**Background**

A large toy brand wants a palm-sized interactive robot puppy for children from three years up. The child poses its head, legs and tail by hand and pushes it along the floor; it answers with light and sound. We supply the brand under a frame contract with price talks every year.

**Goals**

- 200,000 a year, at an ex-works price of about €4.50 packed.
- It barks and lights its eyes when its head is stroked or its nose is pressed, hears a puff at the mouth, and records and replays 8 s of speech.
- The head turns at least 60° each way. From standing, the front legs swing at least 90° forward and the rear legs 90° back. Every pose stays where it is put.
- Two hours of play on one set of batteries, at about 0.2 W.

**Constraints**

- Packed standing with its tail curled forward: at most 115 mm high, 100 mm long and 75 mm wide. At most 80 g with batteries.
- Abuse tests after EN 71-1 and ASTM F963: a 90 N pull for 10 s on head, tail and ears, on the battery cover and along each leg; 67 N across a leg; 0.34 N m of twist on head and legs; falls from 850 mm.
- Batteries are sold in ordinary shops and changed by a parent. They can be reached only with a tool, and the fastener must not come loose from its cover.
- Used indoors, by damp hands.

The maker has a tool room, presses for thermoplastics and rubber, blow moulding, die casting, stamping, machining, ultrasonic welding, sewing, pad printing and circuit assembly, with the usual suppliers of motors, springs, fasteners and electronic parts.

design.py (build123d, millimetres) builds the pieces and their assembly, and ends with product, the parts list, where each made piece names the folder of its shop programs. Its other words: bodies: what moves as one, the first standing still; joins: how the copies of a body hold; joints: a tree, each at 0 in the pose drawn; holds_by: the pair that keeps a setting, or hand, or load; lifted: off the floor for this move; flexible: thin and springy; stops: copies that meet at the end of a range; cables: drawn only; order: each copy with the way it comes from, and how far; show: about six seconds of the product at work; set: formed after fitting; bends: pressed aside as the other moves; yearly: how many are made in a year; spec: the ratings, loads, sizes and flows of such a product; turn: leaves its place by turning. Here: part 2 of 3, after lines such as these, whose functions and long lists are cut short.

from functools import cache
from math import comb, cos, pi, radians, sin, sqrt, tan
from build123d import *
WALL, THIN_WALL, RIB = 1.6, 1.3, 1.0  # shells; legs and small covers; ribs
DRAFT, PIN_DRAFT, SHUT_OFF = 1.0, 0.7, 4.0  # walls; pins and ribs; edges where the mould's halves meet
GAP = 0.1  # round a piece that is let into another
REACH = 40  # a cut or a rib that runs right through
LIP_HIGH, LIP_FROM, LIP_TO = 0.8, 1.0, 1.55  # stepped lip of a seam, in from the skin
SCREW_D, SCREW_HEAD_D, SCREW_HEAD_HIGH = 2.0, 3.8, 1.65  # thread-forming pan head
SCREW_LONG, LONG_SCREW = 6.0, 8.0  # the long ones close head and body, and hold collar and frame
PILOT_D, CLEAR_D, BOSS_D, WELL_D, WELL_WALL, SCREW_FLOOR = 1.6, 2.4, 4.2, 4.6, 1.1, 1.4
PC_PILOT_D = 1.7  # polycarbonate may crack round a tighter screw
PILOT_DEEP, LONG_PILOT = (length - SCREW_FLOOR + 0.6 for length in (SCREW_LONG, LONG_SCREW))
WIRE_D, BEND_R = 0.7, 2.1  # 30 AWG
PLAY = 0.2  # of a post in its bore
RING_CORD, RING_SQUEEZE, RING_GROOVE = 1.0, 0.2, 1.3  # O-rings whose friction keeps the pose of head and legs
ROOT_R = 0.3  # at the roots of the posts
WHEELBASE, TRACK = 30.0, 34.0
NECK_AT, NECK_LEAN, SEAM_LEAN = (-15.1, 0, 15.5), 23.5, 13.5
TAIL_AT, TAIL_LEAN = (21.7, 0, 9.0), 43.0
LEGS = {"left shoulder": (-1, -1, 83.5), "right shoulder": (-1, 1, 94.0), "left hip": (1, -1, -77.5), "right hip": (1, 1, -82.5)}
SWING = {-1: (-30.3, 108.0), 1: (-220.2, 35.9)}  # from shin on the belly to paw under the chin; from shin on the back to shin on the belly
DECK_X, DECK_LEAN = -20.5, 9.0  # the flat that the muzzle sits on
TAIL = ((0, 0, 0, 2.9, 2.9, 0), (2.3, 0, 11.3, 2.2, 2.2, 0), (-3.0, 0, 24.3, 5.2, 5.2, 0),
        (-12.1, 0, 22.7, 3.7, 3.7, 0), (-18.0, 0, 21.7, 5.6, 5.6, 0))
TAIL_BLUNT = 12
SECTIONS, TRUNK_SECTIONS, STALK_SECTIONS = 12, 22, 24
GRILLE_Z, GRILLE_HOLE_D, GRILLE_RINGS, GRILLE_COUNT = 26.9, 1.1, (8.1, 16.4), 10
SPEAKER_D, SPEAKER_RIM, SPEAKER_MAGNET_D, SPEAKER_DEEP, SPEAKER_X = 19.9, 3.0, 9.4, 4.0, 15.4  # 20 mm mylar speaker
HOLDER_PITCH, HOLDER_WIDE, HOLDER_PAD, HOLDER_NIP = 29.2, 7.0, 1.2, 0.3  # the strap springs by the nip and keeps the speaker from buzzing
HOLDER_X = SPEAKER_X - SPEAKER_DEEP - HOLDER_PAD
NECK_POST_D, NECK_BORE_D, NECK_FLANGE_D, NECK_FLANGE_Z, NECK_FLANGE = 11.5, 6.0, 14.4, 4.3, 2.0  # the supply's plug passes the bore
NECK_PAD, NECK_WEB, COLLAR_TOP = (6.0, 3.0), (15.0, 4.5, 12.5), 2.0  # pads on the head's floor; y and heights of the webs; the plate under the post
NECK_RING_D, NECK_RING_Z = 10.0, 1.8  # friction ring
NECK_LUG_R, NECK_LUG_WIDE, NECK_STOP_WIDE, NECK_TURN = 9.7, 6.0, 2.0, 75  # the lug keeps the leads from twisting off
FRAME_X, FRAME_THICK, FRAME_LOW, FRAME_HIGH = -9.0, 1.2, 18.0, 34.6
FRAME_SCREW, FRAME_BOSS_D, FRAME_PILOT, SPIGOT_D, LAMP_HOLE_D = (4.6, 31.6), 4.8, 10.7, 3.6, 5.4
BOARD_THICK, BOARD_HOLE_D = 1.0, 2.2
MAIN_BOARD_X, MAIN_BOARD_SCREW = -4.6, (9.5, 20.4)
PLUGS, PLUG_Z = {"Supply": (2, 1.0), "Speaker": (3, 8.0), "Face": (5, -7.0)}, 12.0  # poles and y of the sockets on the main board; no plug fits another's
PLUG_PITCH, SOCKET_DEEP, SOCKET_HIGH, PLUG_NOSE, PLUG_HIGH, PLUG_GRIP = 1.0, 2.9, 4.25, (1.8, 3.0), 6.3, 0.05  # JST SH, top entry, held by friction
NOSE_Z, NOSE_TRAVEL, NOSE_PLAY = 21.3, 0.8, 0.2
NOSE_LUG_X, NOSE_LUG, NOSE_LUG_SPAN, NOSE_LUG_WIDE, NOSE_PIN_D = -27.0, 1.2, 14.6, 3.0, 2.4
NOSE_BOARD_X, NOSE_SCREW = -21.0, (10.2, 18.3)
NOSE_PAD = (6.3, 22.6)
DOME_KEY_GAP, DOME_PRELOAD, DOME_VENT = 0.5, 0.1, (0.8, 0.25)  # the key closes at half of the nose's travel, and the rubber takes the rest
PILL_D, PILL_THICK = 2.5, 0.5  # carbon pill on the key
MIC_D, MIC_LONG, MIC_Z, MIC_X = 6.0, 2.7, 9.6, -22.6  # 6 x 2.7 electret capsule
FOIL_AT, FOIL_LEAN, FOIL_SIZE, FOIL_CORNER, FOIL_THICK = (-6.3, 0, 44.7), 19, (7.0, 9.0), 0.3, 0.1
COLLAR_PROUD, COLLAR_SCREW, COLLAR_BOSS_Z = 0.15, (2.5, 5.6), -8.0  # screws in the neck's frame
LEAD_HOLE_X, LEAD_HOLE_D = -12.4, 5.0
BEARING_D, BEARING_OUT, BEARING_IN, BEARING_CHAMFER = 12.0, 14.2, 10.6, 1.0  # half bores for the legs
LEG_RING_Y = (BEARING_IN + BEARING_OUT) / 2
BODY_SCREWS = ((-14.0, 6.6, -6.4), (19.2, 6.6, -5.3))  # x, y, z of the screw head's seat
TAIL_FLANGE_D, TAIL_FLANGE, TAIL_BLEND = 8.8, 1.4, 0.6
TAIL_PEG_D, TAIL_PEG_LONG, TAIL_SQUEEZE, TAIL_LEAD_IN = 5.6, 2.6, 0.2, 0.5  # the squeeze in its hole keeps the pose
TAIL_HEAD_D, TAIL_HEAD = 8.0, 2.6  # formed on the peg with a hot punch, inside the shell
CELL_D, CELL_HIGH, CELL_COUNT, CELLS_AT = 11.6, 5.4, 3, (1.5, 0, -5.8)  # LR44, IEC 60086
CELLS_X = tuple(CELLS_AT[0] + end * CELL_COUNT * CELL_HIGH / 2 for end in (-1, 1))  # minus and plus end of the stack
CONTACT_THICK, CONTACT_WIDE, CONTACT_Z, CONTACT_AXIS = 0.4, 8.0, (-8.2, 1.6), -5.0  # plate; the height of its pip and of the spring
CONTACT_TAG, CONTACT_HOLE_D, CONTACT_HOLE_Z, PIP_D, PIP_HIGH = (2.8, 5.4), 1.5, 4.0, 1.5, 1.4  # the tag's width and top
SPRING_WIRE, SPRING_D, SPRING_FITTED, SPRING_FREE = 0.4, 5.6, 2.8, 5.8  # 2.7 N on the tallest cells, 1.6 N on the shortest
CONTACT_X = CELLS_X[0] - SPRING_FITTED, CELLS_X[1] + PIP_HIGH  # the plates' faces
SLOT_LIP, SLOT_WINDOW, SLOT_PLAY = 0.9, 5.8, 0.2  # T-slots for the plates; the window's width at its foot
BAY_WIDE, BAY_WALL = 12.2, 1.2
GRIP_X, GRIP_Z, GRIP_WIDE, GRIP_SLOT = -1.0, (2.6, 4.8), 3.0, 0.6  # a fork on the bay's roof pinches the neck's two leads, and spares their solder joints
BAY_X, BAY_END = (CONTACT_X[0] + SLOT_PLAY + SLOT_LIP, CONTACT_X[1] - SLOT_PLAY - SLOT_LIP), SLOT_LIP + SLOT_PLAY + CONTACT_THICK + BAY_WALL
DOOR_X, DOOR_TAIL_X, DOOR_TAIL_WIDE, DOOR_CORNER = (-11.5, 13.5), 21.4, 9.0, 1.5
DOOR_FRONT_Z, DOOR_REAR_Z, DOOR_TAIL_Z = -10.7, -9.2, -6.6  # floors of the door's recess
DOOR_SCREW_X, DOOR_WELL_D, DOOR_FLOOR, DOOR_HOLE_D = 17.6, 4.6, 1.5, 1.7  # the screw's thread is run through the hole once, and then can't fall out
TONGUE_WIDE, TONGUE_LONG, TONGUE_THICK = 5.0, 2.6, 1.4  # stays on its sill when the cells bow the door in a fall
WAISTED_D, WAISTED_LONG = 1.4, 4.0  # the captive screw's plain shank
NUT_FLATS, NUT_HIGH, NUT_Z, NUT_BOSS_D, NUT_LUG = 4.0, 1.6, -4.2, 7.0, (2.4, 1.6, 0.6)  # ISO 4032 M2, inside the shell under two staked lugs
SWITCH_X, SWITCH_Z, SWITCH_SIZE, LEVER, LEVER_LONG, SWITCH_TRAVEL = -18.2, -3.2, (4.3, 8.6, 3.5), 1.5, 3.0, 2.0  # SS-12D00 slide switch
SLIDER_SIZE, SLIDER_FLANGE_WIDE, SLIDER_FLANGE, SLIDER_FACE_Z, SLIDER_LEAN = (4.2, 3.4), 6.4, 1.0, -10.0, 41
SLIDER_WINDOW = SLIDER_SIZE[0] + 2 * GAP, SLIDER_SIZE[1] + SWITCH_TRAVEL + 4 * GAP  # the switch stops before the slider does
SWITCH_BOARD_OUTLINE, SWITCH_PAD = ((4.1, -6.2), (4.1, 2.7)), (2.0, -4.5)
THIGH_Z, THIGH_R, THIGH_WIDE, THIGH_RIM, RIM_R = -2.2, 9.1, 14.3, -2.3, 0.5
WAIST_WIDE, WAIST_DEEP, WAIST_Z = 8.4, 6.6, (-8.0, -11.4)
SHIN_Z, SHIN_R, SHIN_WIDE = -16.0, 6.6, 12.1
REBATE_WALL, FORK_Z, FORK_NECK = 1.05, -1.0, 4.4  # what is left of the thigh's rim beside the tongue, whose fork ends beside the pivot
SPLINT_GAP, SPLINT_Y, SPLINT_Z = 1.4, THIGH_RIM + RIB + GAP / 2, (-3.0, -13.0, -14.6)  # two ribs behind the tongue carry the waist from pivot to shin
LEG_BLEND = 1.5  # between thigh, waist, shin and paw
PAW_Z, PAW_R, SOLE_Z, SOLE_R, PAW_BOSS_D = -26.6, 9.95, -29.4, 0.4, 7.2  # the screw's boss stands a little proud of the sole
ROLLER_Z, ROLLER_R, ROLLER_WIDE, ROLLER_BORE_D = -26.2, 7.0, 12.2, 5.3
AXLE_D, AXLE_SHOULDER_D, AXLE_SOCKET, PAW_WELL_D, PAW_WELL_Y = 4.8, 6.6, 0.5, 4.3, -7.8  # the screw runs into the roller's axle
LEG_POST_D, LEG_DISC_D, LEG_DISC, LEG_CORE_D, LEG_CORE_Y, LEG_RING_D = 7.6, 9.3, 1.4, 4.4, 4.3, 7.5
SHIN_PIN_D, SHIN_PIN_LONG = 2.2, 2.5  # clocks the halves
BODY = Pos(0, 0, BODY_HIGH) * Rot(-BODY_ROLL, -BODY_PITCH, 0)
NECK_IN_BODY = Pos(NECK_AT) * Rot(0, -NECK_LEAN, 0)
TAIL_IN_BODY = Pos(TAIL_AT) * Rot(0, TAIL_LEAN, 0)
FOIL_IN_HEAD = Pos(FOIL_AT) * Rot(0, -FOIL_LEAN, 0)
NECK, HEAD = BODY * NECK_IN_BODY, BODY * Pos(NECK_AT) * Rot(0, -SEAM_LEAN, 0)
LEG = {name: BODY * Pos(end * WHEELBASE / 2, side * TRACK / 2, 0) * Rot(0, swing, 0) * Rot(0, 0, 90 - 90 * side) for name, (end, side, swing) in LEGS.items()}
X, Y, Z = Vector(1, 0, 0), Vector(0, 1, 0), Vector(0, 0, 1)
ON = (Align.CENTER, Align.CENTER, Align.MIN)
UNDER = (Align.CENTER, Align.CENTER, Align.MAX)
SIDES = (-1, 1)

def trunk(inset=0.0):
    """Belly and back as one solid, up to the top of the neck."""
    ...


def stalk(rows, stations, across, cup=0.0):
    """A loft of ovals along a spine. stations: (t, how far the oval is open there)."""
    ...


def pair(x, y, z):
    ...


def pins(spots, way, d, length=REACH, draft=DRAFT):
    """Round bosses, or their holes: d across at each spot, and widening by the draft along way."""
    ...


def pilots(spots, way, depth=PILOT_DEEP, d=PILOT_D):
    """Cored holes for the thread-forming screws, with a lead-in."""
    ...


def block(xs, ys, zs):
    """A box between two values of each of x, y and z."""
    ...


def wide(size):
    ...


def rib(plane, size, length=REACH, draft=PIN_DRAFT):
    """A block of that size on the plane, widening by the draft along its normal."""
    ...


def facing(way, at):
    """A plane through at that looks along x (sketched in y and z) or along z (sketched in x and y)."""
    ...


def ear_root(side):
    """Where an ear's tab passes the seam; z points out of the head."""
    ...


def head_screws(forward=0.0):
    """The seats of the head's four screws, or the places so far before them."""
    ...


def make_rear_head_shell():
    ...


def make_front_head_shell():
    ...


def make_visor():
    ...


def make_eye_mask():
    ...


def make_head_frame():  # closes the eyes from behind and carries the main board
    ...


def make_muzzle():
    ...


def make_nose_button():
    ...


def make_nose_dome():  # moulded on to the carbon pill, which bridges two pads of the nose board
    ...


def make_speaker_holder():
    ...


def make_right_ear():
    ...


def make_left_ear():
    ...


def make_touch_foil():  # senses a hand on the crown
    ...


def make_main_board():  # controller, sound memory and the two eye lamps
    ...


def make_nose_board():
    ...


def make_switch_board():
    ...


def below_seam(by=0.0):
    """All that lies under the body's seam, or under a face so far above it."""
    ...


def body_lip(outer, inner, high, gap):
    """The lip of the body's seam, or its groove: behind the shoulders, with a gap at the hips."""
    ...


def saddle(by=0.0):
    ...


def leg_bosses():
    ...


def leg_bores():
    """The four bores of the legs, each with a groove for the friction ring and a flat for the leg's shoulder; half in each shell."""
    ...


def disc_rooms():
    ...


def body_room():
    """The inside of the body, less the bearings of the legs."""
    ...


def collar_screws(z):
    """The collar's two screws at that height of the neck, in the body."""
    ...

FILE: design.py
def make_upper_body_shell():
    neck, tail = Plane(NECK_IN_BODY).z_dir, Plane(TAIL_IN_BODY)
    screws = [spot for x, y, z in BODY_SCREWS for spot in pair(x, y, z + SCREW_FLOOR)]
    board_top = SWITCH_Z + SWITCH_SIZE[2] + BOARD_THICK
    with BuildPart() as fittings:
        add(pins(screws, Z, BOSS_D, 20, PIN_DRAFT))
        add(rib(facing(Z, (SWITCH_X + 2.6, 0, board_top + 2 * GAP)), (RIB, 5), 10))  # holds the switch down
        shoulder, tag = (CONTACT_X[0], -(CONTACT_TAG[0] + CONTACT_WIDE) / 4, CONTACT_Z[1]), (CONTACT_X[1], 0, CONTACT_TAG[1])
        for x, y, z in (shoulder, tag):  # keep the contacts in their slots; the rear rib ends over the tag, clear of the punch that heads the tail
            add(rib(facing(Z, (x, y, z + 2 * GAP)), (2 * RIB, RIB), 12))
        add(trunk(WALL / 2), mode=Mode.INTERSECT)
        add(saddle(WALL / 2), mode=Mode.SUBTRACT)
    with BuildPart() as room:
        add(body_room())
        add(saddle(WALL), mode=Mode.SUBTRACT)
        add(pins(collar_screws(COLLAR_BOSS_Z - SCREW_FLOOR), neck, BOSS_D + RIB, 2 * WALL, NECK_LEAN + 2), mode=Mode.SUBTRACT)  # seats of the screws
        split(bisect_by=tail.offset(-TAIL_PEG_LONG), keep=Keep.BOTTOM)  # seat of the tail's head
    with BuildPart() as shell:
        add(trunk())
        add(leg_bosses())
        add(saddle(), mode=Mode.SUBTRACT)
        add(room.part, mode=Mode.SUBTRACT)
        add(below_seam(), mode=Mode.SUBTRACT)
        add(body_lip(LIP_FROM, LIP_TO, LIP_HIGH, BEARING_D + 6 * GAP))
        add(fittings.part)
        add(leg_bores(), mode=Mode.SUBTRACT)
        add(pilots(screws, Z, 10.5), mode=Mode.SUBTRACT)
        add(pins(collar_screws(COLLAR_BOSS_Z), neck, BOSS_D + 2 * GAP, 2 * WALL, NECK_LEAN + 2), mode=Mode.SUBTRACT)  # sockets of the collar's bosses
        add(pins(collar_screws(COLLAR_BOSS_Z + 1), -neck, CLEAR_D, 3, 0), mode=Mode.SUBTRACT)
        add(pins([(LEAD_HOLE_X, 0, 5)], Z, LEAD_HOLE_D, 8, 0), mode=Mode.SUBTRACT)
        with BuildSketch(tail):  # flat for the tail's flange
            Circle(TAIL_FLANGE_D)
        extrude(amount=WALL, mode=Mode.SUBTRACT)
        add(pins([tail.origin], -tail.z_dir, TAIL_PEG_D - TAIL_SQUEEZE, TAIL_PEG_LONG + 0.5, 0), mode=Mode.SUBTRACT)
        add(pins([tail.offset(-TAIL_LEAD_IN).origin], tail.z_dir, TAIL_PEG_D - TAIL_SQUEEZE, 2 * TAIL_LEAD_IN, TAIL_LEAN + 2), mode=Mode.SUBTRACT)
    return shell.part


def make_collar():
    screws = pair(*COLLAR_SCREW, COLLAR_BOSS_Z)
    into_neck = NECK_IN_BODY.inverse()
    with BuildPart() as room:
        add(into_neck * trunk(THIN_WALL))
        split(bisect_by=Plane.XY.offset(-COLLAR_TOP), keep=Keep.BOTTOM)
    with BuildPart() as collar:
        add(into_neck * trunk(-COLLAR_PROUD))
        add(into_neck * saddle(), mode=Mode.INTERSECT)
        add(room.part, mode=Mode.SUBTRACT)
        add(pins(screws, Z, BOSS_D, -COLLAR_BOSS_Z - WALL / 2, PIN_DRAFT))
        with BuildSketch(Plane.XZ):  # neck post and flange
            post, flange, top = NECK_POST_D / 2, NECK_FLANGE_D / 2, NECK_FLANGE_Z + NECK_FLANGE
            Polygon((0, -0.5), (post, -0.5), (post, NECK_FLANGE_Z), (flange - 0.3, NECK_FLANGE_Z), (flange, NECK_FLANGE_Z + 0.3), (flange, top), (0, top), align=None)
            with Locations((post + PLAY / 2, NECK_RING_Z)):
                RectangleRounded(2 * (RING_CORD - RING_SQUEEZE), RING_GROOVE, ROOT_R + GAP, mode=Mode.SUBTRACT)
        revolve(axis=Axis.Z)
        with BuildSketch(Plane.XY.offset(top)):  # stop lug
            Circle(NECK_LUG_R)
            Rectangle(REACH, NECK_LUG_WIDE, align=(Align.MIN, Align.CENTER), mode=Mode.INTERSECT)
        extrude(amount=0.3 - NECK_FLANGE)
        add(pins([(0, 0, top)], -Z, NECK_BORE_D - 3 * GAP, top + COLLAR_TOP + GAP), mode=Mode.SUBTRACT)
        add(pilots(screws, Z, LONG_PILOT), mode=Mode.SUBTRACT)
    return collar.part


def door_recess(by=0.0):
    """The room that the door takes in the belly, grown by so much: its plate, and the tail with the screw."""
    with BuildPart() as part:
        for x0, x1, size, top in ((DOOR_X[0], CELLS_AT[0], BAY_WIDE, DOOR_FRONT_Z), (CELLS_AT[0], DOOR_X[1], BAY_WIDE, DOOR_REAR_Z),
                                  (BAY_X[1] + BAY_END, DOOR_TAIL_X, DOOR_TAIL_WIDE, DOOR_TAIL_Z)):
            lap = DOOR_CORNER * (x0 == CELLS_AT[0]), DOOR_CORNER * (x1 == CELLS_AT[0])
            for z, more in ((top + max(by, 0), by), (top - 8, by + 8 * tan(radians(DRAFT)))):
                with BuildSketch(Plane.XY.offset(z)):
                    with Locations(((x0 - 2 * lap[0] + x1 + 2 * lap[1]) / 2, 0)):
                        RectangleRounded(x1 - x0 + 2 * sum(lap) + 2 * more, size + 0.4 + 2 * more, DOOR_CORNER + more)
            loft()
    return part.part


def bay(side_wall=0.0, end_wall=0.0):
    """The cell bay, open downward; with walls, the tub round it."""
    r, long, lean = BAY_WIDE / 2 + side_wall, BAY_X[1] - BAY_X[0] + 2 * end_wall, 10 * tan(radians(PIN_DRAFT))
    with BuildPart() as part:
        with BuildSketch(Plane.YZ.offset(BAY_X[0] - end_wall)):
            with BuildLine():
                ThreePointArc((r, CELLS_AT[2]), (0, CELLS_AT[2] + r), (-r, CELLS_AT[2]))
                Polyline((-r, CELLS_AT[2]), (-r - lean, CELLS_AT[2] - 10), (r + lean, CELLS_AT[2] - 10), (r, CELLS_AT[2]))
            make_face()
        extrude(amount=long)
        add(rib(facing(-Z, (sum(BAY_X) / 2, 0, CONTACT_Z[1])), (long - 0.3, REACH), 17), mode=Mode.INTERSECT)
    return part.part


def contact_places():
    """On the faces of the minus and the plus contact, at the height of their pips; z points at the cells and x up."""
    return [Plane((x, 0, CONTACT_AXIS), x_dir=Z, z_dir=way).location for x, way in zip(CONTACT_X, (X, -X))]


def contact_slots():
    """The T-slots in the bay's ends, open to the inside of the body; spring and pip pass through windows in its roof."""
    slots = []
    for x, way, proud in zip(CONTACT_X, (1, -1), (SPRING_FREE, PIP_HIGH)):
        slot, opening = (rib(facing(Z, (x + way * (reach - CONTACT_THICK) / 2, 0, CONTACT_Z[0])), (reach + CONTACT_THICK, CONTACT_WIDE + 2 * SLOT_PLAY), 12, DRAFT / 2)
                         for reach in (SLOT_PLAY, proud + 2 * SLOT_PLAY))
        with BuildPart() as window:  # its sides lean, since the mould's halves meet along them
            add(opening)
            add(rib(facing(Z, (x, 0, CONTACT_Z[0])), (REACH, SLOT_WINDOW), 12, SHUT_OFF), mode=Mode.INTERSECT)
        slots += [slot, window.part]
    return slots


def nut_lugs(size=NUT_LUG):
    """The two lugs over the door's nut, of that width, reach and height."""
    back, top = NUT_BOSS_D / 2 - 0.4, NUT_Z + NUT_HIGH
    return [block((DOOR_SCREW_X - size[0] / 2, DOOR_SCREW_X + size[0] / 2), (side * back, side * (back - size[1])), (top, top + size[2])) for side in SIDES]

def make_lower_body_shell():
    slider_floor = Vector(SWITCH_X, 0, SWITCH_Z - SLIDER_FLANGE - 2 * GAP)
    pocket = SWITCH_SIZE[0] + 2 * GAP, SWITCH_SIZE[1] + 2 * GAP
    nut = Vector(DOOR_SCREW_X, 0, NUT_Z)
    with BuildPart() as fittings:
        add([bay(BAY_WALL, BAY_END), door_recess(BAY_WALL)])
        for x, y, z in BODY_SCREWS:
            add(pins(pair(x, y, z + SCREW_FLOOR), -Z, WELL_D + 2 * WELL_WALL, 10))
        add(pins([nut + Z * NUT_HIGH], -Z, NUT_BOSS_D, NUT_Z + NUT_HIGH - DOOR_TAIL_Z))
        x, y, z = BODY_SCREWS[1]  # a bridge ties the nut's boss to the rear screws
        add(rib(facing(-Z, (x - 0.5, 0, z + SCREW_FLOOR)), (WELL_D + 0.5, 2 * y), z + SCREW_FLOOR - DOOR_TAIL_Z))
        with BuildSketch(Plane.XY.offset(SWITCH_Z + SWITCH_SIZE[2])):  # pocket of the switch
            with Locations((SWITCH_X, 0)):
                RectangleRounded(pocket[0] + 2 * RIB, pocket[1] + 2 * RIB, 2 * RIB)
        with BuildSketch(Plane.XY.offset(-12)):
            with Locations((SWITCH_X, 0)):
                RectangleRounded(pocket[0] + 2 * RIB + 0.3, pocket[1] + 2 * RIB + 0.3, 2 * RIB + 0.15)
        loft()
        add(trunk(WALL / 2), mode=Mode.INTERSECT)
        add(disc_rooms(), mode=Mode.SUBTRACT)
    with BuildPart() as shell:
        add(trunk())
        add(leg_bosses())
        add(below_seam(), mode=Mode.INTERSECT)
        add(body_room(), mode=Mode.SUBTRACT)
        add(body_lip(LIP_FROM - GAP / 2, WALL + 5 * GAP, LIP_HIGH + GAP, BEARING_D + 2 * GAP), mode=Mode.SUBTRACT)
        add(fittings.part)
        add(leg_bores(), mode=Mode.SUBTRACT)
        add([bay(), door_recess(), *contact_slots()], mode=Mode.SUBTRACT)
        add(block((DOOR_X[0] - TONGUE_LONG - GAP, BAY_X[0] + 0.5), wide(TONGUE_WIDE + 0.6), (DOOR_FRONT_Z - GAP, CONTACT_Z[0])), mode=Mode.SUBTRACT)
        for x, y, z in BODY_SCREWS:
            add([pins(pair(x, y, z), -Z, WELL_D, 10), pins(pair(x, y, z - 1), Z, CLEAR_D, SCREW_FLOOR + 1, 0)], mode=Mode.SUBTRACT)
        x, y, _ = BODY_SCREWS[1]  # the rear wells are open to the door
        add(rib(facing(-Z, (x - 0.3, 0, DOOR_TAIL_Z)), (WELL_D - 1, 2 * y - 1), 10), mode=Mode.SUBTRACT)
        add(pins([nut], -Z, CLEAR_D, NUT_Z - DOOR_TAIL_Z, SHUT_OFF), mode=Mode.SUBTRACT)
        with BuildSketch(facing(Z, nut)):  # pocket of the nut
            RegularPolygon((NUT_FLATS + GAP) / 2, 6, major_radius=False)
        extrude(amount=NUT_HIGH, mode=Mode.SUBTRACT)
        add(nut_lugs())
        with BuildSketch(Plane.YZ.offset(GRIP_X)):  # the leads' fork
            (floor, top), half, slot = GRIP_Z, GRIP_WIDE / 2, GRIP_SLOT / 2
            prong = (half, CONTACT_Z[1] - BAY_WALL / 2), (half, top), (2 * slot, top), (slot, top - 0.5), (slot, floor)
            Polygon(*prong, *[(-y, z) for y, z in prong[::-1]], align=None)
        extrude(amount=BAY_WALL / 2, both=True)
        add(rib(facing(Z, slider_floor), pocket, 6), mode=Mode.SUBTRACT)
        add(rib(facing(-Z, slider_floor), SLIDER_WINDOW, 10), mode=Mode.SUBTRACT)
    return shell.part


def make_battery_door():
    screw = Vector(DOOR_SCREW_X, 0, DOOR_TAIL_Z)
    with BuildPart() as room:
        add(trunk(WALL))
        add(pins([screw + Z], -Z, DOOR_WELL_D + 1.8, 8, PIN_DRAFT), mode=Mode.SUBTRACT)
        add(block((DOOR_X[0] - 1, DOOR_X[0] + 1.6), wide(BAY_WIDE + 2), (-REACH, 0)), mode=Mode.SUBTRACT)  # bears on the recess's floor
        add(block(CELLS_X, wide(RIB), (-REACH, CELLS_AT[2] - CELL_D / 2 - GAP)), mode=Mode.SUBTRACT)  # under the cells
    with BuildPart() as door:
        add(door_recess(-1.5 * GAP))
        add(trunk(), mode=Mode.INTERSECT)
        add(room.part, mode=Mode.SUBTRACT)
        with BuildSketch(Plane.XZ):  # tongue
            x, z = DOOR_X[0] + 2 * GAP, DOOR_FRONT_Z
            Polygon((x + TONGUE_THICK, z - 0.3), (x + TONGUE_THICK, z + TONGUE_THICK), (x - TONGUE_LONG, z + TONGUE_THICK), (x - TONGUE_LONG, z + 0.3), (x - TONGUE_LONG + 0.5, z), (x, z), (x, z - 0.3), align=None)
        extrude(amount=TONGUE_WIDE / 2, both=True)
        add([pins([screw - Z * DOOR_FLOOR], -Z, DOOR_WELL_D, 6), pins([screw], -Z, DOOR_HOLE_D, DOOR_FLOOR, 0)], mode=Mode.SUBTRACT)
    return door.part


def contact_outline():
    """The corners of a contact, as (x, y, radius): the plate, and the solder tag that stands free above the bay."""
    (foot, shoulder), tip = (z - CONTACT_AXIS for z in CONTACT_Z), CONTACT_TAG[1] - CONTACT_AXIS
    half = [(foot, CONTACT_WIDE / 2, 0.6), (shoulder, CONTACT_WIDE / 2, 0.4), (shoulder, CONTACT_TAG[0] / 2, 0.4), (tip, CONTACT_TAG[0] / 2, 0.8)]
    return [(x, -y, r) for x, y, r in half] + half[::-1]


def make_cell_contact():  # its pip touches the plus end of the stack; at the minus end it centres the spring
    with BuildPart() as contact:
        with BuildSketch() as plate:
            Polygon(*[(x, y) for x, y, _ in contact_outline()], align=None)
            for x, y, r in contact_outline():
                fillet(plate.vertices().sort_by_distance((x, y, 0))[0], r)
            with Locations((CONTACT_HOLE_Z - CONTACT_AXIS, 0)):
                Circle(CONTACT_HOLE_D / 2, mode=Mode.SUBTRACT)
        extrude(amount=-CONTACT_THICK)
        Cone(PIP_D / 2 + PIP_HIGH, PIP_D / 2, PIP_HIGH, align=ON)
        with Locations((0, 0, -CONTACT_THICK)):
            Cone(PIP_D / 2 + PIP_HIGH, PIP_D / 2, PIP_HIGH, align=ON, mode=Mode.SUBTRACT)
    return contact.part


def make_cell_spring():
    with BuildPart() as spring:
        Cylinder(SPRING_D / 2, SPRING_FITTED, align=ON)
        Cylinder(SPRING_D / 2 - SPRING_WIRE, SPRING_FITTED, align=ON, mode=Mode.SUBTRACT)
    return spring.part


def make_switch_slider():
    top = SWITCH_Z - GAP
    with BuildPart() as slider:
        add(rib(facing(-Z, (0, 0, top - SLIDER_FLANGE)), SLIDER_SIZE, 10, -PIN_DRAFT))
        split(bisect_by=Plane((0, 0, SLIDER_FACE_Z), z_dir=Z.rotate(Axis.Y, SLIDER_LEAN)), keep=Keep.TOP)
        fillet(slider.faces().sort_by(Axis.Z)[0].edges(), 0.5)
        add(block(wide(SLIDER_SIZE[0]), wide(SLIDER_FLANGE_WIDE), (top - SLIDER_FLANGE, top)))  # flange
        add(block(wide(LEVER + GAP), wide(LEVER + GAP), (top - LEVER_LONG - 1, top)), mode=Mode.SUBTRACT)  # socket for the switch's lever
    return slider.part


def make_tail():
    ts = [sin(radians(86 * k / STALK_SECTIONS)) for k in range(STALK_SECTIONS + 1)]
    flange, peg, head, end = TAIL_FLANGE_D / 2, TAIL_PEG_D / 2, TAIL_HEAD_D / 2, -TAIL_PEG_LONG - TAIL_HEAD
    with BuildPart() as tail:
        add(stalk(TAIL, [(0.015 + 0.985 * t, sqrt(1 - t**TAIL_BLUNT)) for t in ts], Y))
        split(bisect_by=Plane.XY.offset(TAIL_FLANGE - 0.2), keep=Keep.TOP)
        with BuildSketch(Plane.XZ):
            with BuildLine():
                RadiusArc((flange - 0.6, TAIL_FLANGE), (flange, 0), TAIL_FLANGE * 1.2)
                Polyline((flange, 0), (peg, 0), (peg, -TAIL_PEG_LONG), (head, -TAIL_PEG_LONG))  # peg and its head
                RadiusArc((head, -TAIL_PEG_LONG), (head - TAIL_HEAD, end), TAIL_HEAD)
                Polyline((head - TAIL_HEAD, end), (0, end), (0, TAIL_FLANGE), (flange - 0.6, TAIL_FLANGE))
            make_face()
        revolve(axis=Axis.Z)
        fillet(tail.faces().filter_by(Plane.XY).sort_by(Axis.Z).filter_by_position(Axis.Z, 1, 2)[0].inner_wires()[0].edges(), TAIL_BLEND)
    return tail.part


# ================================================================ legs
def bulge(y, z, r, width, side):
    """Half of a ball that is flattened fore and aft; it stands on the plane at y, toward that side."""
    with BuildPart() as part:
        with BuildSketch(Plane.XZ.offset(-y)):
            with Locations((0, z)):
                Ellipse(width / 2, r) if width != 2 * r else Circle(r)
                Rectangle(2 * width, 2 * r, align=(Align.CENTER, Align.MAX), mode=Mode.SUBTRACT)
        revolve(axis=Axis((0, y, z), X * -side), revolution_arc=180)
    return part.part


def shin_and_paw(side, wall=0.0):
    return [bulge(0, SHIN_Z, SHIN_R - wall, SHIN_WIDE - 2 * wall, side), bulge(0, PAW_Z, PAW_R - wall, 2 * (PAW_R - wall), side)]


def creases(leg):
    """The lines in which a leg's bulges run into each other."""
    return leg.edges().filter_by(GeomType.BSPLINE).filter_by(lambda edge: edge.bounding_box().size.Y > GAP)


def outer_leg(wall=0.0):
    """Thigh, waist and the outer half of shin and paw; with a wall, the room in them."""
    with BuildPart() as part:
        with BuildSketch(Plane.XY.offset(WAIST_Z[0] + wall)):
            with Locations((0, THIGH_RIM)):
                Ellipse(WAIST_WIDE / 2 - wall, WAIST_DEEP - wall)
                Rectangle(REACH, REACH, align=(Align.CENTER, Align.MAX), mode=Mode.SUBTRACT)
        extrude(amount=WAIST_Z[1] - WAIST_Z[0] - 2 * wall)
        add([bulge(THIGH_RIM, THIGH_Z, THIGH_R - wall, THIGH_WIDE - 2 * wall, 1), *shin_and_paw(1, wall)])
    return part.part


def cut_sole(leg):
    """A half of a leg, cut off flat at the sole, with the outer edge rounded."""
    with BuildPart() as part:
        add(leg)
        split(bisect_by=Plane.XY.offset(SOLE_Z), keep=Keep.TOP)
        fillet(part.edges().filter_by(GeomType.CIRCLE).filter_by(lambda edge: edge.bounding_box().max.Z < SOLE_Z + GAP), SOLE_R)
    return part.part


def splints():
    """The outer half's two ribs through the waist."""
    top, knee, foot = SPLINT_Z
    tips = Plane((0, THIGH_RIM, knee), x_dir=X, z_dir=Y)
    with BuildPart() as part:
        with BuildSketch(Plane.YZ):
            Polygon((THIGH_RIM, top), (THIGH_RIM, WAIST_Z[1]), (SPLINT_Y, WAIST_Z[1]), (SPLINT_Y, knee), (0, foot), (THIGH_R, foot), (THIGH_R, top), align=None)
        extrude(amount=WAIST_WIDE / 2, both=True)
        add(rib(tips, (WAIST_WIDE - 2 * THIN_WALL, REACH), 2 * THIGH_R), mode=Mode.INTERSECT)
        add(rib(tips, (SPLINT_GAP, REACH), 2 * THIGH_R, -PIN_DRAFT), mode=Mode.SUBTRACT)
    return part.part


def tongue(play=0.0, thick=RIB):
    """The tongue of the inner half, which closes the thigh with a flat face."""
    inset = REBATE_WALL + 1.5 * GAP - play
    with BuildPart() as part:
        with BuildSketch(Plane.XZ.offset(-THIGH_RIM)):
            with Locations((0, THIGH_Z)):
                Ellipse(THIGH_WIDE / 2 - inset, THIGH_R - inset)
                Rectangle(FORK_NECK + 2 * play, THIGH_Z - WAIST_Z[1] + RIB, align=(Align.CENTER, Align.MAX))
            with Locations((0, FORK_Z + play)):
                Rectangle(REACH, REACH, align=(Align.CENTER, Align.MIN), mode=Mode.SUBTRACT)
            Circle(LEG_DISC_D / 2 + 2 * GAP - 2 * play, mode=Mode.SUBTRACT)
        extrude(amount=-thick)
    return part.part


def make_outer_leg_half():
    shoulder, disc = BEARING_OUT + GAP - TRACK / 2, BEARING_IN - GAP - TRACK / 2
    axle_end = Vector(0, -ROLLER_WIDE / 2 - 2 * GAP - AXLE_SOCKET, ROLLER_Z)
    axle = PAW_R - THIN_WALL + GAP - axle_end.Y
    with BuildPart() as room:
        add(outer_leg(THIN_WALL))
        add(splints(), mode=Mode.SUBTRACT)
        add(tongue(1.5 * GAP, SPLINT_Y - THIGH_RIM))  # its rebate
        add(pins([(0, shoulder, 0)], Y, LEG_DISC_D + GAP / 2, 12, PIN_DRAFT), mode=Mode.SUBTRACT)
        add(pins([(0, 0, SHIN_Z)], Y, BOSS_D, 8), mode=Mode.SUBTRACT)
        add(rib(Plane((0, ROLLER_WIDE / 2 + 2 * GAP, ROLLER_Z), x_dir=X, z_dir=Y), (AXLE_SHOULDER_D, RIB), 5), mode=Mode.SUBTRACT)  # the roller's end runs on it
    with BuildPart() as leg:
        add(cut_sole(outer_leg()))
        fillet(creases(leg), LEG_BLEND)
        fillet(leg.faces().sort_by(Axis.Y)[0].edges().filter_by(lambda edge: edge.bounding_box().size.Z > GAP / 10), RIM_R)
        add(room.part, mode=Mode.SUBTRACT)
        with BuildPart():  # below the waist the ribs stand proud of the seam
            add(splints())
            add(block(wide(REACH), (SPLINT_Y, RIB), (-REACH, WAIST_Z[1] + RIB)), mode=Mode.INTERSECT)
        with BuildSketch() as pivot:  # pivot post and disc
            post, rim = LEG_POST_D / 2, LEG_DISC_D / 2
            Polygon((0, 0), (0, disc - LEG_DISC), (rim - 0.3, disc - LEG_DISC), (rim, disc - LEG_DISC + 0.3), (rim, disc), (post, disc),
                    (post, shoulder), (rim, shoulder), (rim, 0), align=None)
            fillet(pivot.vertices().filter_by_position(Axis.X, post - GAP, post + GAP), ROOT_R)
        revolve(axis=Axis.Y)
        add(pins([axle_end], Y, AXLE_D, axle, PIN_DRAFT))  # the roller's axle
        add(pins([(0, LEG_CORE_Y, 0)], -Y, LEG_CORE_D, 14, PIN_DRAFT), mode=Mode.SUBTRACT)
        add(pins([(0, 0, SHIN_Z)], Y, SHIN_PIN_D, SHIN_PIN_LONG + 2, 0), mode=Mode.SUBTRACT)
        add(pilots([axle_end], Y, axle - 3 * GAP, PC_PILOT_D), mode=Mode.SUBTRACT)
    return leg.part


def make_inner_leg_half():
    top, shoulder = WAIST_Z[1] - GAP, Vector(0, -ROLLER_WIDE / 2 - 2 * GAP, ROLLER_Z)
    shin, paw = shin_and_paw(-1)
    with BuildPart() as room:
        add(shin_and_paw(-1, THIN_WALL))
        split(bisect_by=Plane.XY.offset(top - THIN_WALL), keep=Keep.BOTTOM)
        add(pins([(0, 0, SHIN_Z)], -Y, SHIN_PIN_D + 0.6, 8), mode=Mode.SUBTRACT)
    with BuildPart() as boss:
        add(paw)
        add(pins([shoulder], -Y, PAW_BOSS_D, 5), mode=Mode.INTERSECT)
    with BuildPart() as leg:
        add([cut_sole(paw), shin])
        fillet(creases(leg), LEG_BLEND)
        add(room.part, mode=Mode.SUBTRACT)
        add(boss.part)
        add(block(wide(REACH), (THIGH_RIM, REACH), (top, REACH)), mode=Mode.SUBTRACT)  # the shin runs up to the thigh's inner face
        add(block(wide(WAIST_WIDE - 2 * THIN_WALL + 4 * GAP), (THIGH_RIM + RIB, REACH), (top - 2 * THIN_WALL, top)), mode=Mode.SUBTRACT)  # lets the ribs through
        add(tongue())
        add(pins([(0, 0, SHIN_Z)], Y, SHIN_PIN_D - GAP, SHIN_PIN_LONG, -2 * DRAFT))
        add(pins([shoulder], -Y, AXLE_D + 2 * GAP, AXLE_SOCKET, 0), mode=Mode.SUBTRACT)
        add([pins([shoulder], -Y, CLEAR_D, 3, 0), pins([(0, PAW_WELL_Y, ROLLER_Z)], -Y, PAW_WELL_D, 4)], mode=Mode.SUBTRACT)
    return leg.part


def make_roller():
    with BuildPart() as roller:
        Sphere(ROLLER_R)
        Box(2 * ROLLER_R + 1, 2 * ROLLER_R + 1, ROLLER_WIDE, mode=Mode.INTERSECT)
        add([pins([(0, 0, 0)], Z * side, ROLLER_BORE_D, ROLLER_R, PIN_DRAFT) for side in SIDES], mode=Mode.SUBTRACT)
    return roller.part


# ================================================================ bought parts
def pan_head(head_d, head_high, length, tip_d, tip):
    r = SCREW_D / 2
    with BuildPart() as screw:
        with BuildSketch(Plane.XZ):
            with BuildLine():
                RadiusArc((head_d * 0.3, head_high), (head_d / 2, head_high / 2), head_high * 0.6)
                Polyline((head_d / 2, head_high / 2), (head_d / 2, 0), (r, 0), (r, tip - length), (tip_d / 2, -length), (0, -length), (0, head_high), (head_d * 0.3, head_high))
            make_face()
        revolve(axis=Axis.Z)
        with BuildSketch(Plane.XY.offset(head_high)):  # cross recess
            Rectangle(2.1, 0.5)
            Rectangle(0.5, 2.1)
        extrude(amount=-1, mode=Mode.SUBTRACT)
    return screw.part


def make_screw():
    return pan_head(SCREW_HEAD_D, SCREW_HEAD_HIGH, SCREW_LONG, 0.4, 1.6)


def make_long_screw():
    return pan_head(SCREW_HEAD_D, SCREW_HEAD_HIGH, LONG_SCREW, 0.4, 1.6)


def make_door_screw():  # captive M2 x 6 with the head of ISO 7045; its thread is out of the nut 0.4 before it meets the door
    with BuildPart() as screw:
        add(pan_head(4.0, 1.6, SCREW_LONG, 1.5, 0.25))
        with BuildSketch():
            Circle(SCREW_D)
            Circle(WAISTED_D / 2, mode=Mode.SUBTRACT)
        extrude(amount=-WAISTED_LONG, mode=Mode.SUBTRACT)
    return screw.part


def make_door_nut():
    with BuildPart() as nut:
        with BuildSketch():
            RegularPolygon(NUT_FLATS / 2, 6, major_radius=False)
            Circle(SCREW_D / 2, mode=Mode.SUBTRACT)
        extrude(amount=NUT_HIGH)
    return nut.part


def o_ring(bore):
    with BuildPart() as part:
        Torus((bore + RING_CORD) / 2, RING_CORD / 2)
    return part.part


def make_leg_friction_ring():
    return o_ring(LEG_RING_D)


def make_neck_friction_ring():
    return o_ring(NECK_RING_D)


def make_carbon_pill():
    with BuildPart() as pill:
        Cylinder(PILL_D / 2, PILL_THICK, align=ON)
    return pill.part


def plug_nose(poles, tight=0.0):
    """The part of a plug that enters its socket; two ribs on one side key it."""
    with BuildPart() as nose:
        with BuildSketch(Plane.XY.offset(SOCKET_HIGH)):
            Rectangle((poles + 1) * PLUG_PITCH + tight, PLUG_NOSE[0] + tight)
            with Locations((0, PLUG_NOSE[0] / 2)), GridLocations((poles + 0.5) * PLUG_PITCH, 0, 2, 1):
                Rectangle(PLUG_PITCH / 2, 0.4)
        extrude(amount=-PLUG_NOSE[1])
    return nose.part


def jst_socket(name):  # its pins and solder feet are left off
    poles = PLUGS[name][0]
    with BuildPart() as part:
        Box((poles + 2) * PLUG_PITCH, SOCKET_DEEP, SOCKET_HIGH, align=ON)
        add(plug_nose(poles), mode=Mode.SUBTRACT)
    return part.part


def jst_plug(name):
    poles = PLUGS[name][0]
    with BuildPart() as part:
        add(plug_nose(poles, PLUG_GRIP))
        add(block(wide((poles + 1) * PLUG_PITCH), wide(SOCKET_DEEP - GAP), (SOCKET_HIGH, PLUG_HIGH)))
    return part.part


def make_supply_socket():
    return jst_socket("Supply")


def make_supply_plug():
    return jst_plug("Supply")


def make_speaker_socket():
    return jst_socket("Speaker")


def make_speaker_plug():
    return jst_plug("Speaker")


def make_face_socket():
    return jst_socket("Face")


def make_face_plug():
    return jst_plug("Face")


def make_cell():  # the can is plus, the cap on top minus
    with BuildPart() as cell:
        Cylinder(CELL_D / 2, CELL_HIGH - 0.4, align=ON)
        fillet(cell.edges().filter_by(GeomType.CIRCLE), 0.4)
        Cylinder(CELL_D / 2 - 1.3, CELL_HIGH, align=ON)
    return cell.part


def make_speaker():  # sounds toward +z
    with BuildPart() as speaker:
        Cylinder(SPEAKER_D / 2, SPEAKER_RIM, align=UNDER)
        Cylinder(SPEAKER_MAGNET_D / 2, SPEAKER_DEEP, align=UNDER)
        Cylinder(SPEAKER_D / 2 - 1, 0.5, align=UNDER, mode=Mode.SUBTRACT)
    return speaker.part


def make_microphone():
    with BuildPart() as microphone:
        Cylinder(MIC_D / 2, MIC_LONG, align=ON)
        chamfer(microphone.edges().filter_by(GeomType.CIRCLE), 0.3)
    return microphone.part


def make_switch_case():  # its three pins, which are soldered through the board, are left off
    with BuildPart() as case:
        Box(*SWITCH_SIZE, align=ON)
        Box(LEVER + GAP, LEVER + SWITCH_TRAVEL, 2, align=ON, mode=Mode.SUBTRACT)
        with Locations((0, 0, 1.5)):
            Box(LEVER + 1 + GAP, LEVER + 2 + SWITCH_TRAVEL, 1.1, mode=Mode.SUBTRACT)
    return case.part


def make_switch_lever():
    with BuildPart() as lever:
        with Locations((0, 0, 1.5)):
            Box(LEVER, LEVER, LEVER_LONG + 1.5, align=UNDER)
            Box(LEVER + 1, LEVER + 2, 1)
    return lever.part


# ================================================================ assembly
def seated(frame, spots, way):
    """Places of screws whose heads sit at the spots and look along way."""
    return [frame * Plane(spot, z_dir=way).location for spot in spots]


def forward(x, z=0.0):
    """In the head at x and z, with the piece's top toward the face."""
    return HEAD * Plane((x, 0, z), x_dir=-Y, z_dir=-X).location


BODY_SCREW_SEATS = [spot for screw in BODY_SCREWS for spot in pair(*screw)]
SWITCH = BODY * Pos(SWITCH_X, 0, SWITCH_Z)
SWITCHED_ON = -SWITCH_TRAVEL / 2
DOOR_SCREW = BODY * Plane((DOOR_SCREW_X, 0, DOOR_TAIL_Z - DOOR_FLOOR), z_dir=-Z).location
MAIN_BOARD = HEAD * facing(X, (MAIN_BOARD_X, 0, 0)).location
SOCKET = {name: MAIN_BOARD * Pos(y, PLUG_Z, BOARD_THICK) for name, (_, y) in PLUGS.items()}

if __name__ == "__main__":
    screw, long_screw, cell, contact, friction_ring = make_screw(), make_long_screw(), make_cell(), make_cell_contact(), make_leg_friction_ring()
    outer_leg_half, inner_leg_half, roller = make_outer_leg_half(), make_inner_leg_half(), make_roller()
    assembly = Compound(children=[
        BODY * make_lower_body_shell(),  # Lower body shell-1
        BODY * make_upper_body_shell(),  # Upper body shell-1
        NECK * make_collar(),  # Collar-1
        NECK * Pos(0, 0, NECK_RING_Z) * make_neck_friction_ring(),  # Neck friction ring-1
        BODY * make_battery_door(),  # Battery door-1
        DOOR_SCREW * make_door_screw(),  # Door screw-1
        BODY * Pos(DOOR_SCREW_X, 0, NUT_Z) * make_door_nut(),  # Door nut-1
        *[BODY * place * contact for place in contact_places()],  # Cell contact
        BODY * contact_places()[0] * make_cell_spring(),  # Cell spring-1
        *[BODY * Plane(Vector(CELLS_AT) + X * (CELL_COUNT / 2 - k) * CELL_HIGH, z_dir=-X).location * cell for k in range(CELL_COUNT)],  # Cell
        SWITCH * make_switch_case(),  # Slide switch-1
        SWITCH * Pos(0, SWITCHED_ON, 0) * make_switch_lever(),  # Switch lever-1
        BODY * Pos(SWITCH_X, SWITCHED_ON, 0) * make_switch_slider(),  # Switch slider-1
        SWITCH * Pos(0, 0, SWITCH_SIZE[2] + BOARD_THICK) * Rot(180, 0, 90) * make_switch_board(),  # Switch board-1
        *[place * long_screw for place in seated(BODY, BODY_SCREW_SEATS, -Z)],  # Body screw
        *[place * long_screw for place in seated(NECK, pair(*COLLAR_SCREW, COLLAR_BOSS_Z - SCREW_FLOOR), -Z)],  # Collar screw
        BODY * TAIL_IN_BODY * make_tail(),  # Tail-1
        *[place * outer_leg_half for place in LEG.values()],  # Outer leg half
        *[place * inner_leg_half for place in LEG.values()],  # Inner leg half
        *[place * Pos(0, LEG_RING_Y - TRACK / 2, 0) * Rot(90, 0, 0) * friction_ring for place in LEG.values()],  # Leg friction ring
        *[place * Pos(0, 0, ROLLER_Z) * Rot(90, 0, 0) * roller for place in LEG.values()],  # Roller
        *[place * Pos(0, PAW_WELL_Y, ROLLER_Z) * Rot(90, 0, 0) * screw for place in LEG.values()],  # Paw screw
        HEAD * make_front_head_shell(),  # Front head shell-1
        HEAD * make_rear_head_shell(),  # Rear head shell-1
        *[place * long_screw for place in seated(HEAD, head_screws(), X)],  # Head screw
        HEAD * make_visor(),  # Visor-1
        HEAD * make_eye_mask(),  # Eye mask-1
        HEAD * make_head_frame(),  # Head frame-1
        *[place * long_screw for place in seated(HEAD, pair(FRAME_X + FRAME_THICK, *FRAME_SCREW), X)],  # Frame screw
        MAIN_BOARD * make_main_board(),  # Main board-1
        SOCKET["Supply"] * make_supply_socket(),  # Supply socket-1
        SOCKET["Supply"] * make_supply_plug(),  # Supply plug-1
        SOCKET["Speaker"] * make_speaker_socket(),  # Speaker socket-1
        SOCKET["Speaker"] * make_speaker_plug(),  # Speaker plug-1
        SOCKET["Face"] * make_face_socket(),  # Face socket-1
        SOCKET["Face"] * make_face_plug(),  # Face plug-1
        *[place * screw for place in seated(HEAD, pair(MAIN_BOARD_X + BOARD_THICK, *MAIN_BOARD_SCREW), X)],  # Board screw
        HEAD * make_muzzle(),  # Muzzle-1
        HEAD * make_nose_button(),  # Nose button-1
        forward(NOSE_BOARD_X, NOSE_Z) * make_nose_dome(),  # Nose dome-1
        forward(NOSE_BOARD_X - DOME_KEY_GAP, NOSE_Z) * make_carbon_pill(),  # Carbon pill-1
        forward(NOSE_BOARD_X + BOARD_THICK) * make_nose_board(),  # Nose board-1
        *[place * screw for place in seated(HEAD, pair(NOSE_BOARD_X + BOARD_THICK, *NOSE_SCREW), X)],  # Muzzle screw
        forward(MIC_X, MIC_Z) * make_microphone(),  # Microphone-1
        HEAD * FOIL_IN_HEAD * make_touch_foil(),  # Touch foil-1
        HEAD * facing(X, (SPEAKER_X, 0, GRILLE_Z)).location * make_speaker(),  # Speaker-1
        HEAD * facing(X, (HOLDER_X, 0, GRILLE_Z)).location * make_speaker_holder(),  # Speaker holder-1
        *[place * screw for place in seated(HEAD, pair(HOLDER_X - SCREW_FLOOR, HOLDER_PITCH / 2, GRILLE_Z), -X)],  # Holder screw
        HEAD * make_left_ear(),  # Left ear-1
        HEAD * make_right_ear(),  # Right ear-1
    ])

# ================================================================ product
def spot(frame, x=0.0, y=0.0, z=0.0):
    return [round(size, 3) for size in (frame * Pos(x, y, z)).position]


def way(frame, x=0.0, y=0.0, z=0.0):
    return [round(size, 5) for size in (frame * Pos(x, y, z)).position - frame.position]


def copies(name, count):
    return [f"{name}-{k + 1}" for k in range(count)]


def put(names, frame, along, travel):
    return {"put": [names] if isinstance(names, str) else names, "from": way(frame, *along), "travel": travel}


def lead(colour, *runs):
    """A lead through runs of (body, frame, points); it leaves each point toward the next."""
    points = [(body, Vector(spot(frame, *point))) for body, frame, run in runs for point in run]
    places = [place for _, place in points]
    ways = [(after - place).normalized() + (place - before).normalized() for before, place, after in zip(places, places[1:], places[2:])]
    ways = [places[1] - places[0], *ways, places[-1] - places[-2]]
    return {"d": WIRE_D, "finish": f"{colour} plastic", "through": [[body, list(place), list(along.normalized())] for (body, place), along in zip(points, ways)]}


def pole_y(name, pole):
    poles, y = PLUGS[name]
    return y + ((poles + 1) / 2 - pole) * PLUG_PITCH


def to_plug(name, pole, way):
    """The last points of a lead that bends into its plug from above (1) or from below (-1)."""
    x, y = MAIN_BOARD_X + BOARD_THICK + PLUG_HIGH, pole_y(name, pole)
    return [(x + 0.6 + BEND_R, y, PLUG_Z + way * BEND_R), (x + 0.6, y, PLUG_Z), (x, y, PLUG_Z)]


def under_board(pole):
    """From the face, under the edge of the main board and back into the face's plug."""
    y, z = pole_y("Face", pole), PLUG_Z - 2 * BEND_R + 0.5
    return [(MAIN_BOARD_X - 3, y, z + 0.3), (MAIN_BOARD_X + 1, y, z), (2.5, y, z), *to_plug("Face", pole, -1)]


def up_the_neck(pole):
    """Through the fork and back over it to the hole in the body's back, loose through the collar's bore, and in a bow to the supply's plug."""
    y, z = pole_y("Supply", pole) - PLUGS["Supply"][1], GRIP_Z[0] + (pole - 0.5) * WIRE_D
    return (("body", BODY, [(GRIP_X - 1, 0, z), (GRIP_X + 1, 0, z), (GRIP_X + 7.5 - pole, y, z + BEND_R), (GRIP_X + 1, y, 8), (CONTACT_X[0] + 1, y, 7), (LEAD_HOLE_X, y, 9)]),
            ("body", NECK, [(0, y, -2), (0, y, 2)]), ("head", NECK, [(1, y, NECK_FLANGE_Z + NECK_FLANGE)]),
            ("head", HEAD, [(3.2, y + 0.5, PLUG_Z - 3.5), *to_plug("Supply", pole, -1)]))


# The visor's red is a pale tint: it shows at the rim, and lets the blue lamps through. The TPE of ears and tail is of 90 Shore A.
WHITE, PINK, SOFT_PINK, BLACK = "#f4f2f4 plastic", "#e6aab6 plastic", "#e9a0b6 plastic", "black plastic"
MOULDED = {"Lower body shell": ("ABS", WHITE), "Upper body shell": ("ABS", WHITE), "Battery door": ("ABS", WHITE), "Collar": ("ABS", PINK),
           "Switch slider": ("ABS", BLACK), "Tail": ("TPE", SOFT_PINK), "Outer leg half": ("PC", PINK), "Inner leg half": ("ABS", PINK),
           "Roller": ("HDPE", PINK), "Front head shell": ("ABS", WHITE), "Rear head shell": ("ABS", WHITE), "Visor": ("PC", "#d8303a clear"),
           "Eye mask": ("ABS", BLACK), "Head frame": ("ABS", WHITE), "Muzzle": ("ABS", PINK), "Nose button": ("ABS", WHITE),
           "Nose dome": ("silicone", "grey rubber"), "Speaker holder": ("ABS", WHITE), "Left ear": ("TPE", SOFT_PINK), "Right ear": ("TPE", SOFT_PINK)}
MADE = {**MOULDED, "Cell contact": ("steel DC01", "nickel"), "Cell spring": ("spring steel", "nickel"), "Touch foil": ("copper", "copper"),
        **{name: ("FR4", "green plastic") for name in ("Main board", "Nose board", "Switch board")}}
SPRINGY, STAKED = ("Touch foil", "Speaker holder"), ("Tail", "Lower body shell")
SCREWS = {"Body screw": 4, "Collar screw": 2, "Paw screw": 4, "Head screw": 4, "Frame screw": 2, "Board screw": 2, "Muzzle screw": 2, "Holder screw": 2}
LONG_SCREWS = ("Body screw", "Collar screw", "Head screw", "Frame screw")
SLIDE_SWITCH = "slide switch SS-12D00 50 V 0.3 A"
TAIL_FRAME, EAR_FRAME = BODY * TAIL_IN_BODY, HEAD * ear_root(1).location
SWITCH_PAD_X, SWITCH_PAD_Z = SWITCH_X - SWITCH_PAD[1], SWITCH_Z + SWITCH_SIZE[2] + BOARD_THICK
PULL, CROSS_PULL, TWIST = 90, 67, 0.34  # abuse tests of EN 71-1 and ASTM F963, held for 10 s; N and N m
LEG_NUMBER = {name: k + 1 for k, name in enumerate(LEGS)}
LEG_RANGE = {name: [limit - swing for limit in SWING[end]] for name, (end, _, swing) in LEGS.items()}
LEG_MEETS = {-1: ("Lower body shell-1", "Muzzle-1"), 1: ("Upper body shell-1", "Lower body shell-1")}

product = {
    "name": "Interactive robot puppy toy",
    "yearly": 200000,
    "pieces": {
        **{name: {"folder": name.lower().replace(" ", "_"), "material": material, "finish": finish,
                  **({"flexible": True} if name in SPRINGY else {}), **({"set": True} if name in STAKED else {})} for name, (material, finish) in MADE.items()},
        **{name: {"bought": f"TAPPING {SCREW_D:g}x{LONG_SCREW if name in LONG_SCREWS else SCREW_LONG:g}"} for name in SCREWS},
        "Door screw": {"bought": "captive pan head screw M2 x 6, waisted", "material": "steel", "finish": "zinc steel", "grams": 0.2,
                       "threads": [{"male": True, "d": SCREW_D, "pitch": 0.4, "from": [0, 0, -WAISTED_LONG], "to": [0, 0, -SCREW_LONG]}]},
        "Door nut": {"bought": "ISO4032 M2"},
        "Leg friction ring": {"bought": "ORING 7.5x1"},
        "Neck friction ring": {"bought": "ORING 10x1"},
        **{f"{name} socket": {"bought": f"JST SH socket BM0{poles}B-SRSS-TB 50 V 1 A", "material": "PA6", "finish": "ivory plastic", "grams": 0.04} for name, (poles, _) in PLUGS.items()},
        **{f"{name} plug": {"bought": f"JST SH plug SHR-0{poles}V-S with crimp contacts 50 V 1 A", "material": "PA6", "finish": WHITE, "grams": 0.04} for name, (poles, _) in PLUGS.items()},
        "Carbon pill": {"bought": "conductive carbon contact pill 2.5 x 0.5", "material": "silicone", "finish": "black rubber", "grams": 0.003},
        "Cell": {"bought": "LR44 alkaline button cell battery 1.5 V 0.13 Ah", "material": "steel", "finish": "nickel", "grams": 1.9},
        "Slide switch": {"bought": SLIDE_SWITCH, "material": "steel", "finish": "nickel", "grams": 0.3},
        "Switch lever": {"bought": SLIDE_SWITCH, "material": "PA6", "finish": BLACK, "grams": 0.03},
        "Microphone": {"bought": "electret microphone capsule 6 x 2.7, 4.5 V 0.5 mA", "material": "aluminium", "finish": "aluminium", "grams": 0.2},
        "Speaker": {"bought": "mylar speaker 20 mm 32 ohm 0.25 W", "material": "steel", "finish": "zinc steel", "grams": 2.3},
    },
    "bodies": {
        "body": ["Lower body shell-1"],
        "head": ["Front head shell-1", "Rear head shell-1", "Visor-1", "Eye mask-1", "Head frame-1", "Main board-1", "Muzzle-1", "Nose dome-1", "Nose board-1",
                 "Microphone-1", "Touch foil-1", "Speaker-1", "Speaker holder-1", "Left ear-1", "Right ear-1", "Carbon pill-1",
                 *[f"{name} {half}-1" for name in PLUGS for half in ("socket", "plug")],
                 *[copy for name in ("Head screw", "Frame screw", "Board screw", "Muzzle screw", "Holder screw") for copy in copies(name, SCREWS[name])]],
        "nose": ["Nose button-1"],
        "tail": ["Tail-1"],
        "slider": ["Switch slider-1", "Switch lever-1"],
        **{f"{name} leg": [f"Outer leg half-{k}", f"Inner leg half-{k}", f"Paw screw-{k}", f"Leg friction ring-{k}"] for name, k in LEG_NUMBER.items()},
        **{f"{name} roller": [f"Roller-{k}"] for name, k in LEG_NUMBER.items()},
    },
    "joins": [["Visor-1", "Front head shell-1", "snap"], ["Touch foil-1", "Front head shell-1", "glue"], ["Microphone-1", "Muzzle-1", "glue"],
              ["Lower body shell-1", "Door nut-1", "stake"], ["Nose dome-1", "Carbon pill-1", "overmould"], ["Slide switch-1", "Switch board-1", "solder"],
              ["Cell spring-1", "Cell contact-1", "solder"], *[[f"{name} socket-1", "Main board-1", "solder"] for name in PLUGS],
              *[[f"{name} plug-1", f"{name} socket-1", "press"] for name in PLUGS]],
    "joints": [
        {"name": "neck", "type": "hinge", "on": "body", "moves": "head", "at": spot(NECK), "axis": way(NECK, z=1), "range": [-NECK_TURN, NECK_TURN],
         "holds_by": ["Neck friction ring-1", "Rear head shell-1"]},
        {"name": "tail", "type": "hinge", "on": "body", "moves": "tail", "at": spot(TAIL_FRAME), "axis": way(TAIL_FRAME, z=1), "holds_by": ["Tail-1", "Upper body shell-1"]},
        *[{"name": name, "type": "hinge", "on": "body", "moves": f"{name} leg", "at": spot(LEG[name]), "axis": way(BODY, y=1), "range": LEG_RANGE[name],
           "holds_by": [f"Leg friction ring-{k}", "Lower body shell-1"], "lifted": True} for name, k in LEG_NUMBER.items()],
        *[{"name": f"{name} roller", "type": "hinge", "on": f"{name} leg", "moves": f"{name} roller", "at": spot(LEG[name], z=ROLLER_Z), "axis": way(BODY, y=1)} for name in LEGS],
        {"name": "nose", "type": "slide", "on": "head", "moves": "nose", "at": spot(HEAD, NOSE_LUG_X, 0, NOSE_Z), "axis": way(HEAD, x=1), "range": [0, NOSE_TRAVEL]},
        {"name": "switch", "type": "slide", "on": "body", "moves": "slider", "at": spot(SWITCH), "axis": way(BODY, y=1), "range": [0, SWITCH_TRAVEL],
         "holds_by": ["Switch lever-1", "Slide switch-1"]},
    ],
    # The legs have no stops of their own: they swing until shin or paw meets the body or the chin.
    "stops": [
        *[{"joint": "neck", "at": side * NECK_TURN, "between": ["Front head shell-1", "Collar-1"]} for side in SIDES],
        *[{"joint": name, "at": limit, "between": [f"Inner leg half-{k}", other]}
          for name, k in LEG_NUMBER.items() for limit, other in zip(LEG_RANGE[name], LEG_MEETS[LEGS[name][0]])],
        {"joint": "nose", "at": 0, "between": ["Nose button-1", "Muzzle-1"]},
        {"joint": "nose", "at": NOSE_TRAVEL, "between": ["Nose button-1", "Front head shell-1"]},
        *[{"joint": "switch", "at": limit, "between": ["Switch lever-1", "Slide switch-1"]} for limit in (0, SWITCH_TRAVEL)],
    ],
    "bends": [["Nose dome-1", "Nose button-1"]],
    # Supply: 4.5 V from three LR44 cells in series; 8 mA with the eyes lit, 50 mA while it barks. There are no motors.
    # A diode on the main board blocks reversed cells. Shorted, they give about 0.5 A, which leads and plugs bear, so there is no fuse.
    # Plus: rear contact, red lead, slide switch (which cuts everything), orange lead up the neck, pole 1 of the supply's plug.
    # Minus: spring and front contact, black lead up the neck, pole 2.
    # Second rail: 3.3 V, 20 mA, from a regulator on the main board, for its controller, sound memory and microphone amplifier.
    # The controller drives the two eye lamps, which stand on the board, and through a transistor the speaker (two yellow leads, the speaker's plug).
    # Its inputs come by the face's plug: the nose board (two blue leads), the microphone (red and black) and the touch foil (white).
    "cables": [
        lead("red", ("body", BODY, [(CONTACT_X[1], 0, CONTACT_HOLE_Z), (CONTACT_X[1] - 2, 0.3, CONTACT_HOLE_Z), (CELLS_AT[0], 3.2, 4), (SWITCH_PAD_X + 3.5, 2.7, 5),
                                    (SWITCH_PAD_X + 0.2, SWITCH_PAD[0], SWITCH_PAD_Z + 2), (SWITCH_PAD_X, SWITCH_PAD[0], SWITCH_PAD_Z)])),
        lead("orange", ("body", BODY, [(SWITCH_PAD_X, -SWITCH_PAD[0], SWITCH_PAD_Z), (SWITCH_PAD_X + 0.2, -SWITCH_PAD[0] - 0.2, SWITCH_PAD_Z + 1.5),
                                       (CONTACT_X[0], -4.2, 3.6), (GRIP_X - 4, -1.2, 3)]), *up_the_neck(1)),
        lead("black", ("body", BODY, [(CONTACT_X[0], 0, CONTACT_HOLE_Z), (CONTACT_X[0] + 2, 0, CONTACT_HOLE_Z)]), *up_the_neck(2)),
        # The speaker's leads are long enough to plug them in with the skull lying beside the face.
        *[lead("yellow", ("head", HEAD, [(SPEAKER_X - SPEAKER_RIM, y - 8, GRILLE_Z + 7), (8.5, y - 8, GRILLE_Z + 8), (4.5, y - 5, GRILLE_Z + 11), (1.5, y, GRILLE_Z + 10.5),
                                         (0.5, y + 1, GRILLE_Z + 2), (3, y + 1, GRILLE_Z - 5), (5.3, y, PLUG_Z + 5), *to_plug("Speaker", pole, 1)]))
          for pole, y in ((pole, pole_y("Speaker", pole)) for pole in (1, 3))],
        *[lead("blue", ("head", HEAD, [(NOSE_BOARD_X + BOARD_THICK, side * NOSE_PAD[0], NOSE_PAD[1]), (NOSE_BOARD_X + 3, side * (NOSE_PAD[0] - 0.3), NOSE_PAD[1] - 0.5),
                                       (-14, 2.5 * side - 3.5, PLUG_Z + 2), *under_board(pole)])) for side, pole in ((1, 1), (-1, 2))],
        *[lead(colour, ("head", HEAD, [(MIC_X, side * 0.9, MIC_Z), (DECK_X + 1.5, side * 0.9, MIC_Z), (-13, pole_y("Face", pole) * 0.7, MIC_Z - 1), *under_board(pole)]))
          for side, colour, pole in ((1, "red", 3), (-1, "black", 4))],
        lead("white", ("head", HEAD * FOIL_IN_HEAD, [(0, 0, -FOIL_THICK - WIRE_D / 2), (2, 0, -0.9)]),
             ("head", HEAD, [(0.5, -2, 41), (3, -7, GRILLE_Z), (5.3, pole_y("Face", 5), PLUG_Z + 5), *to_plug("Face", 5, 1)])),
    ],
    # The three harnesses are soldered and crimped on the bench: contacts and switch; nose board, microphone and foil; speaker.
    # The supply's plug is passed up the neck as the back comes down. No iron goes into a shell.
    "order": [
        {"put": ["Lower body shell-1"]},
        put("Door nut-1", BODY, Z, 15),
        {"group": "minus contact", "steps": [{"put": ["Cell contact-1"]}, put("Cell spring-1", BODY, X, 8)]},
        put("@minus contact", BODY, Z, 15),
        put("Cell contact-2", BODY, Z, 15),
        put("Switch slider-1", BODY, Z, 20),
        {"group": "switch", "steps": [{"put": ["Switch board-1"]}, put(["Slide switch-1", "Switch lever-1"], BODY, -Z, 10)]},
        put("@switch", BODY, Z, 15),
        *[{"group": name, "steps": [{"put": [f"Outer leg half-{k}"]}, put(f"Roller-{k}", LEG[name], -Y, 20), put(f"Inner leg half-{k}", LEG[name], -Y, 20),
                                    put(f"Paw screw-{k}", LEG[name], -Y, 12), put(f"Leg friction ring-{k}", LEG[name], -Y, 8)]} for name, k in LEG_NUMBER.items()],
        *[put(f"@{name}", BODY, Z, 30) for name in LEGS],
        {"group": "collar", "steps": [{"put": ["Collar-1"]}, put("Neck friction ring-1", NECK, Z, 8)]},
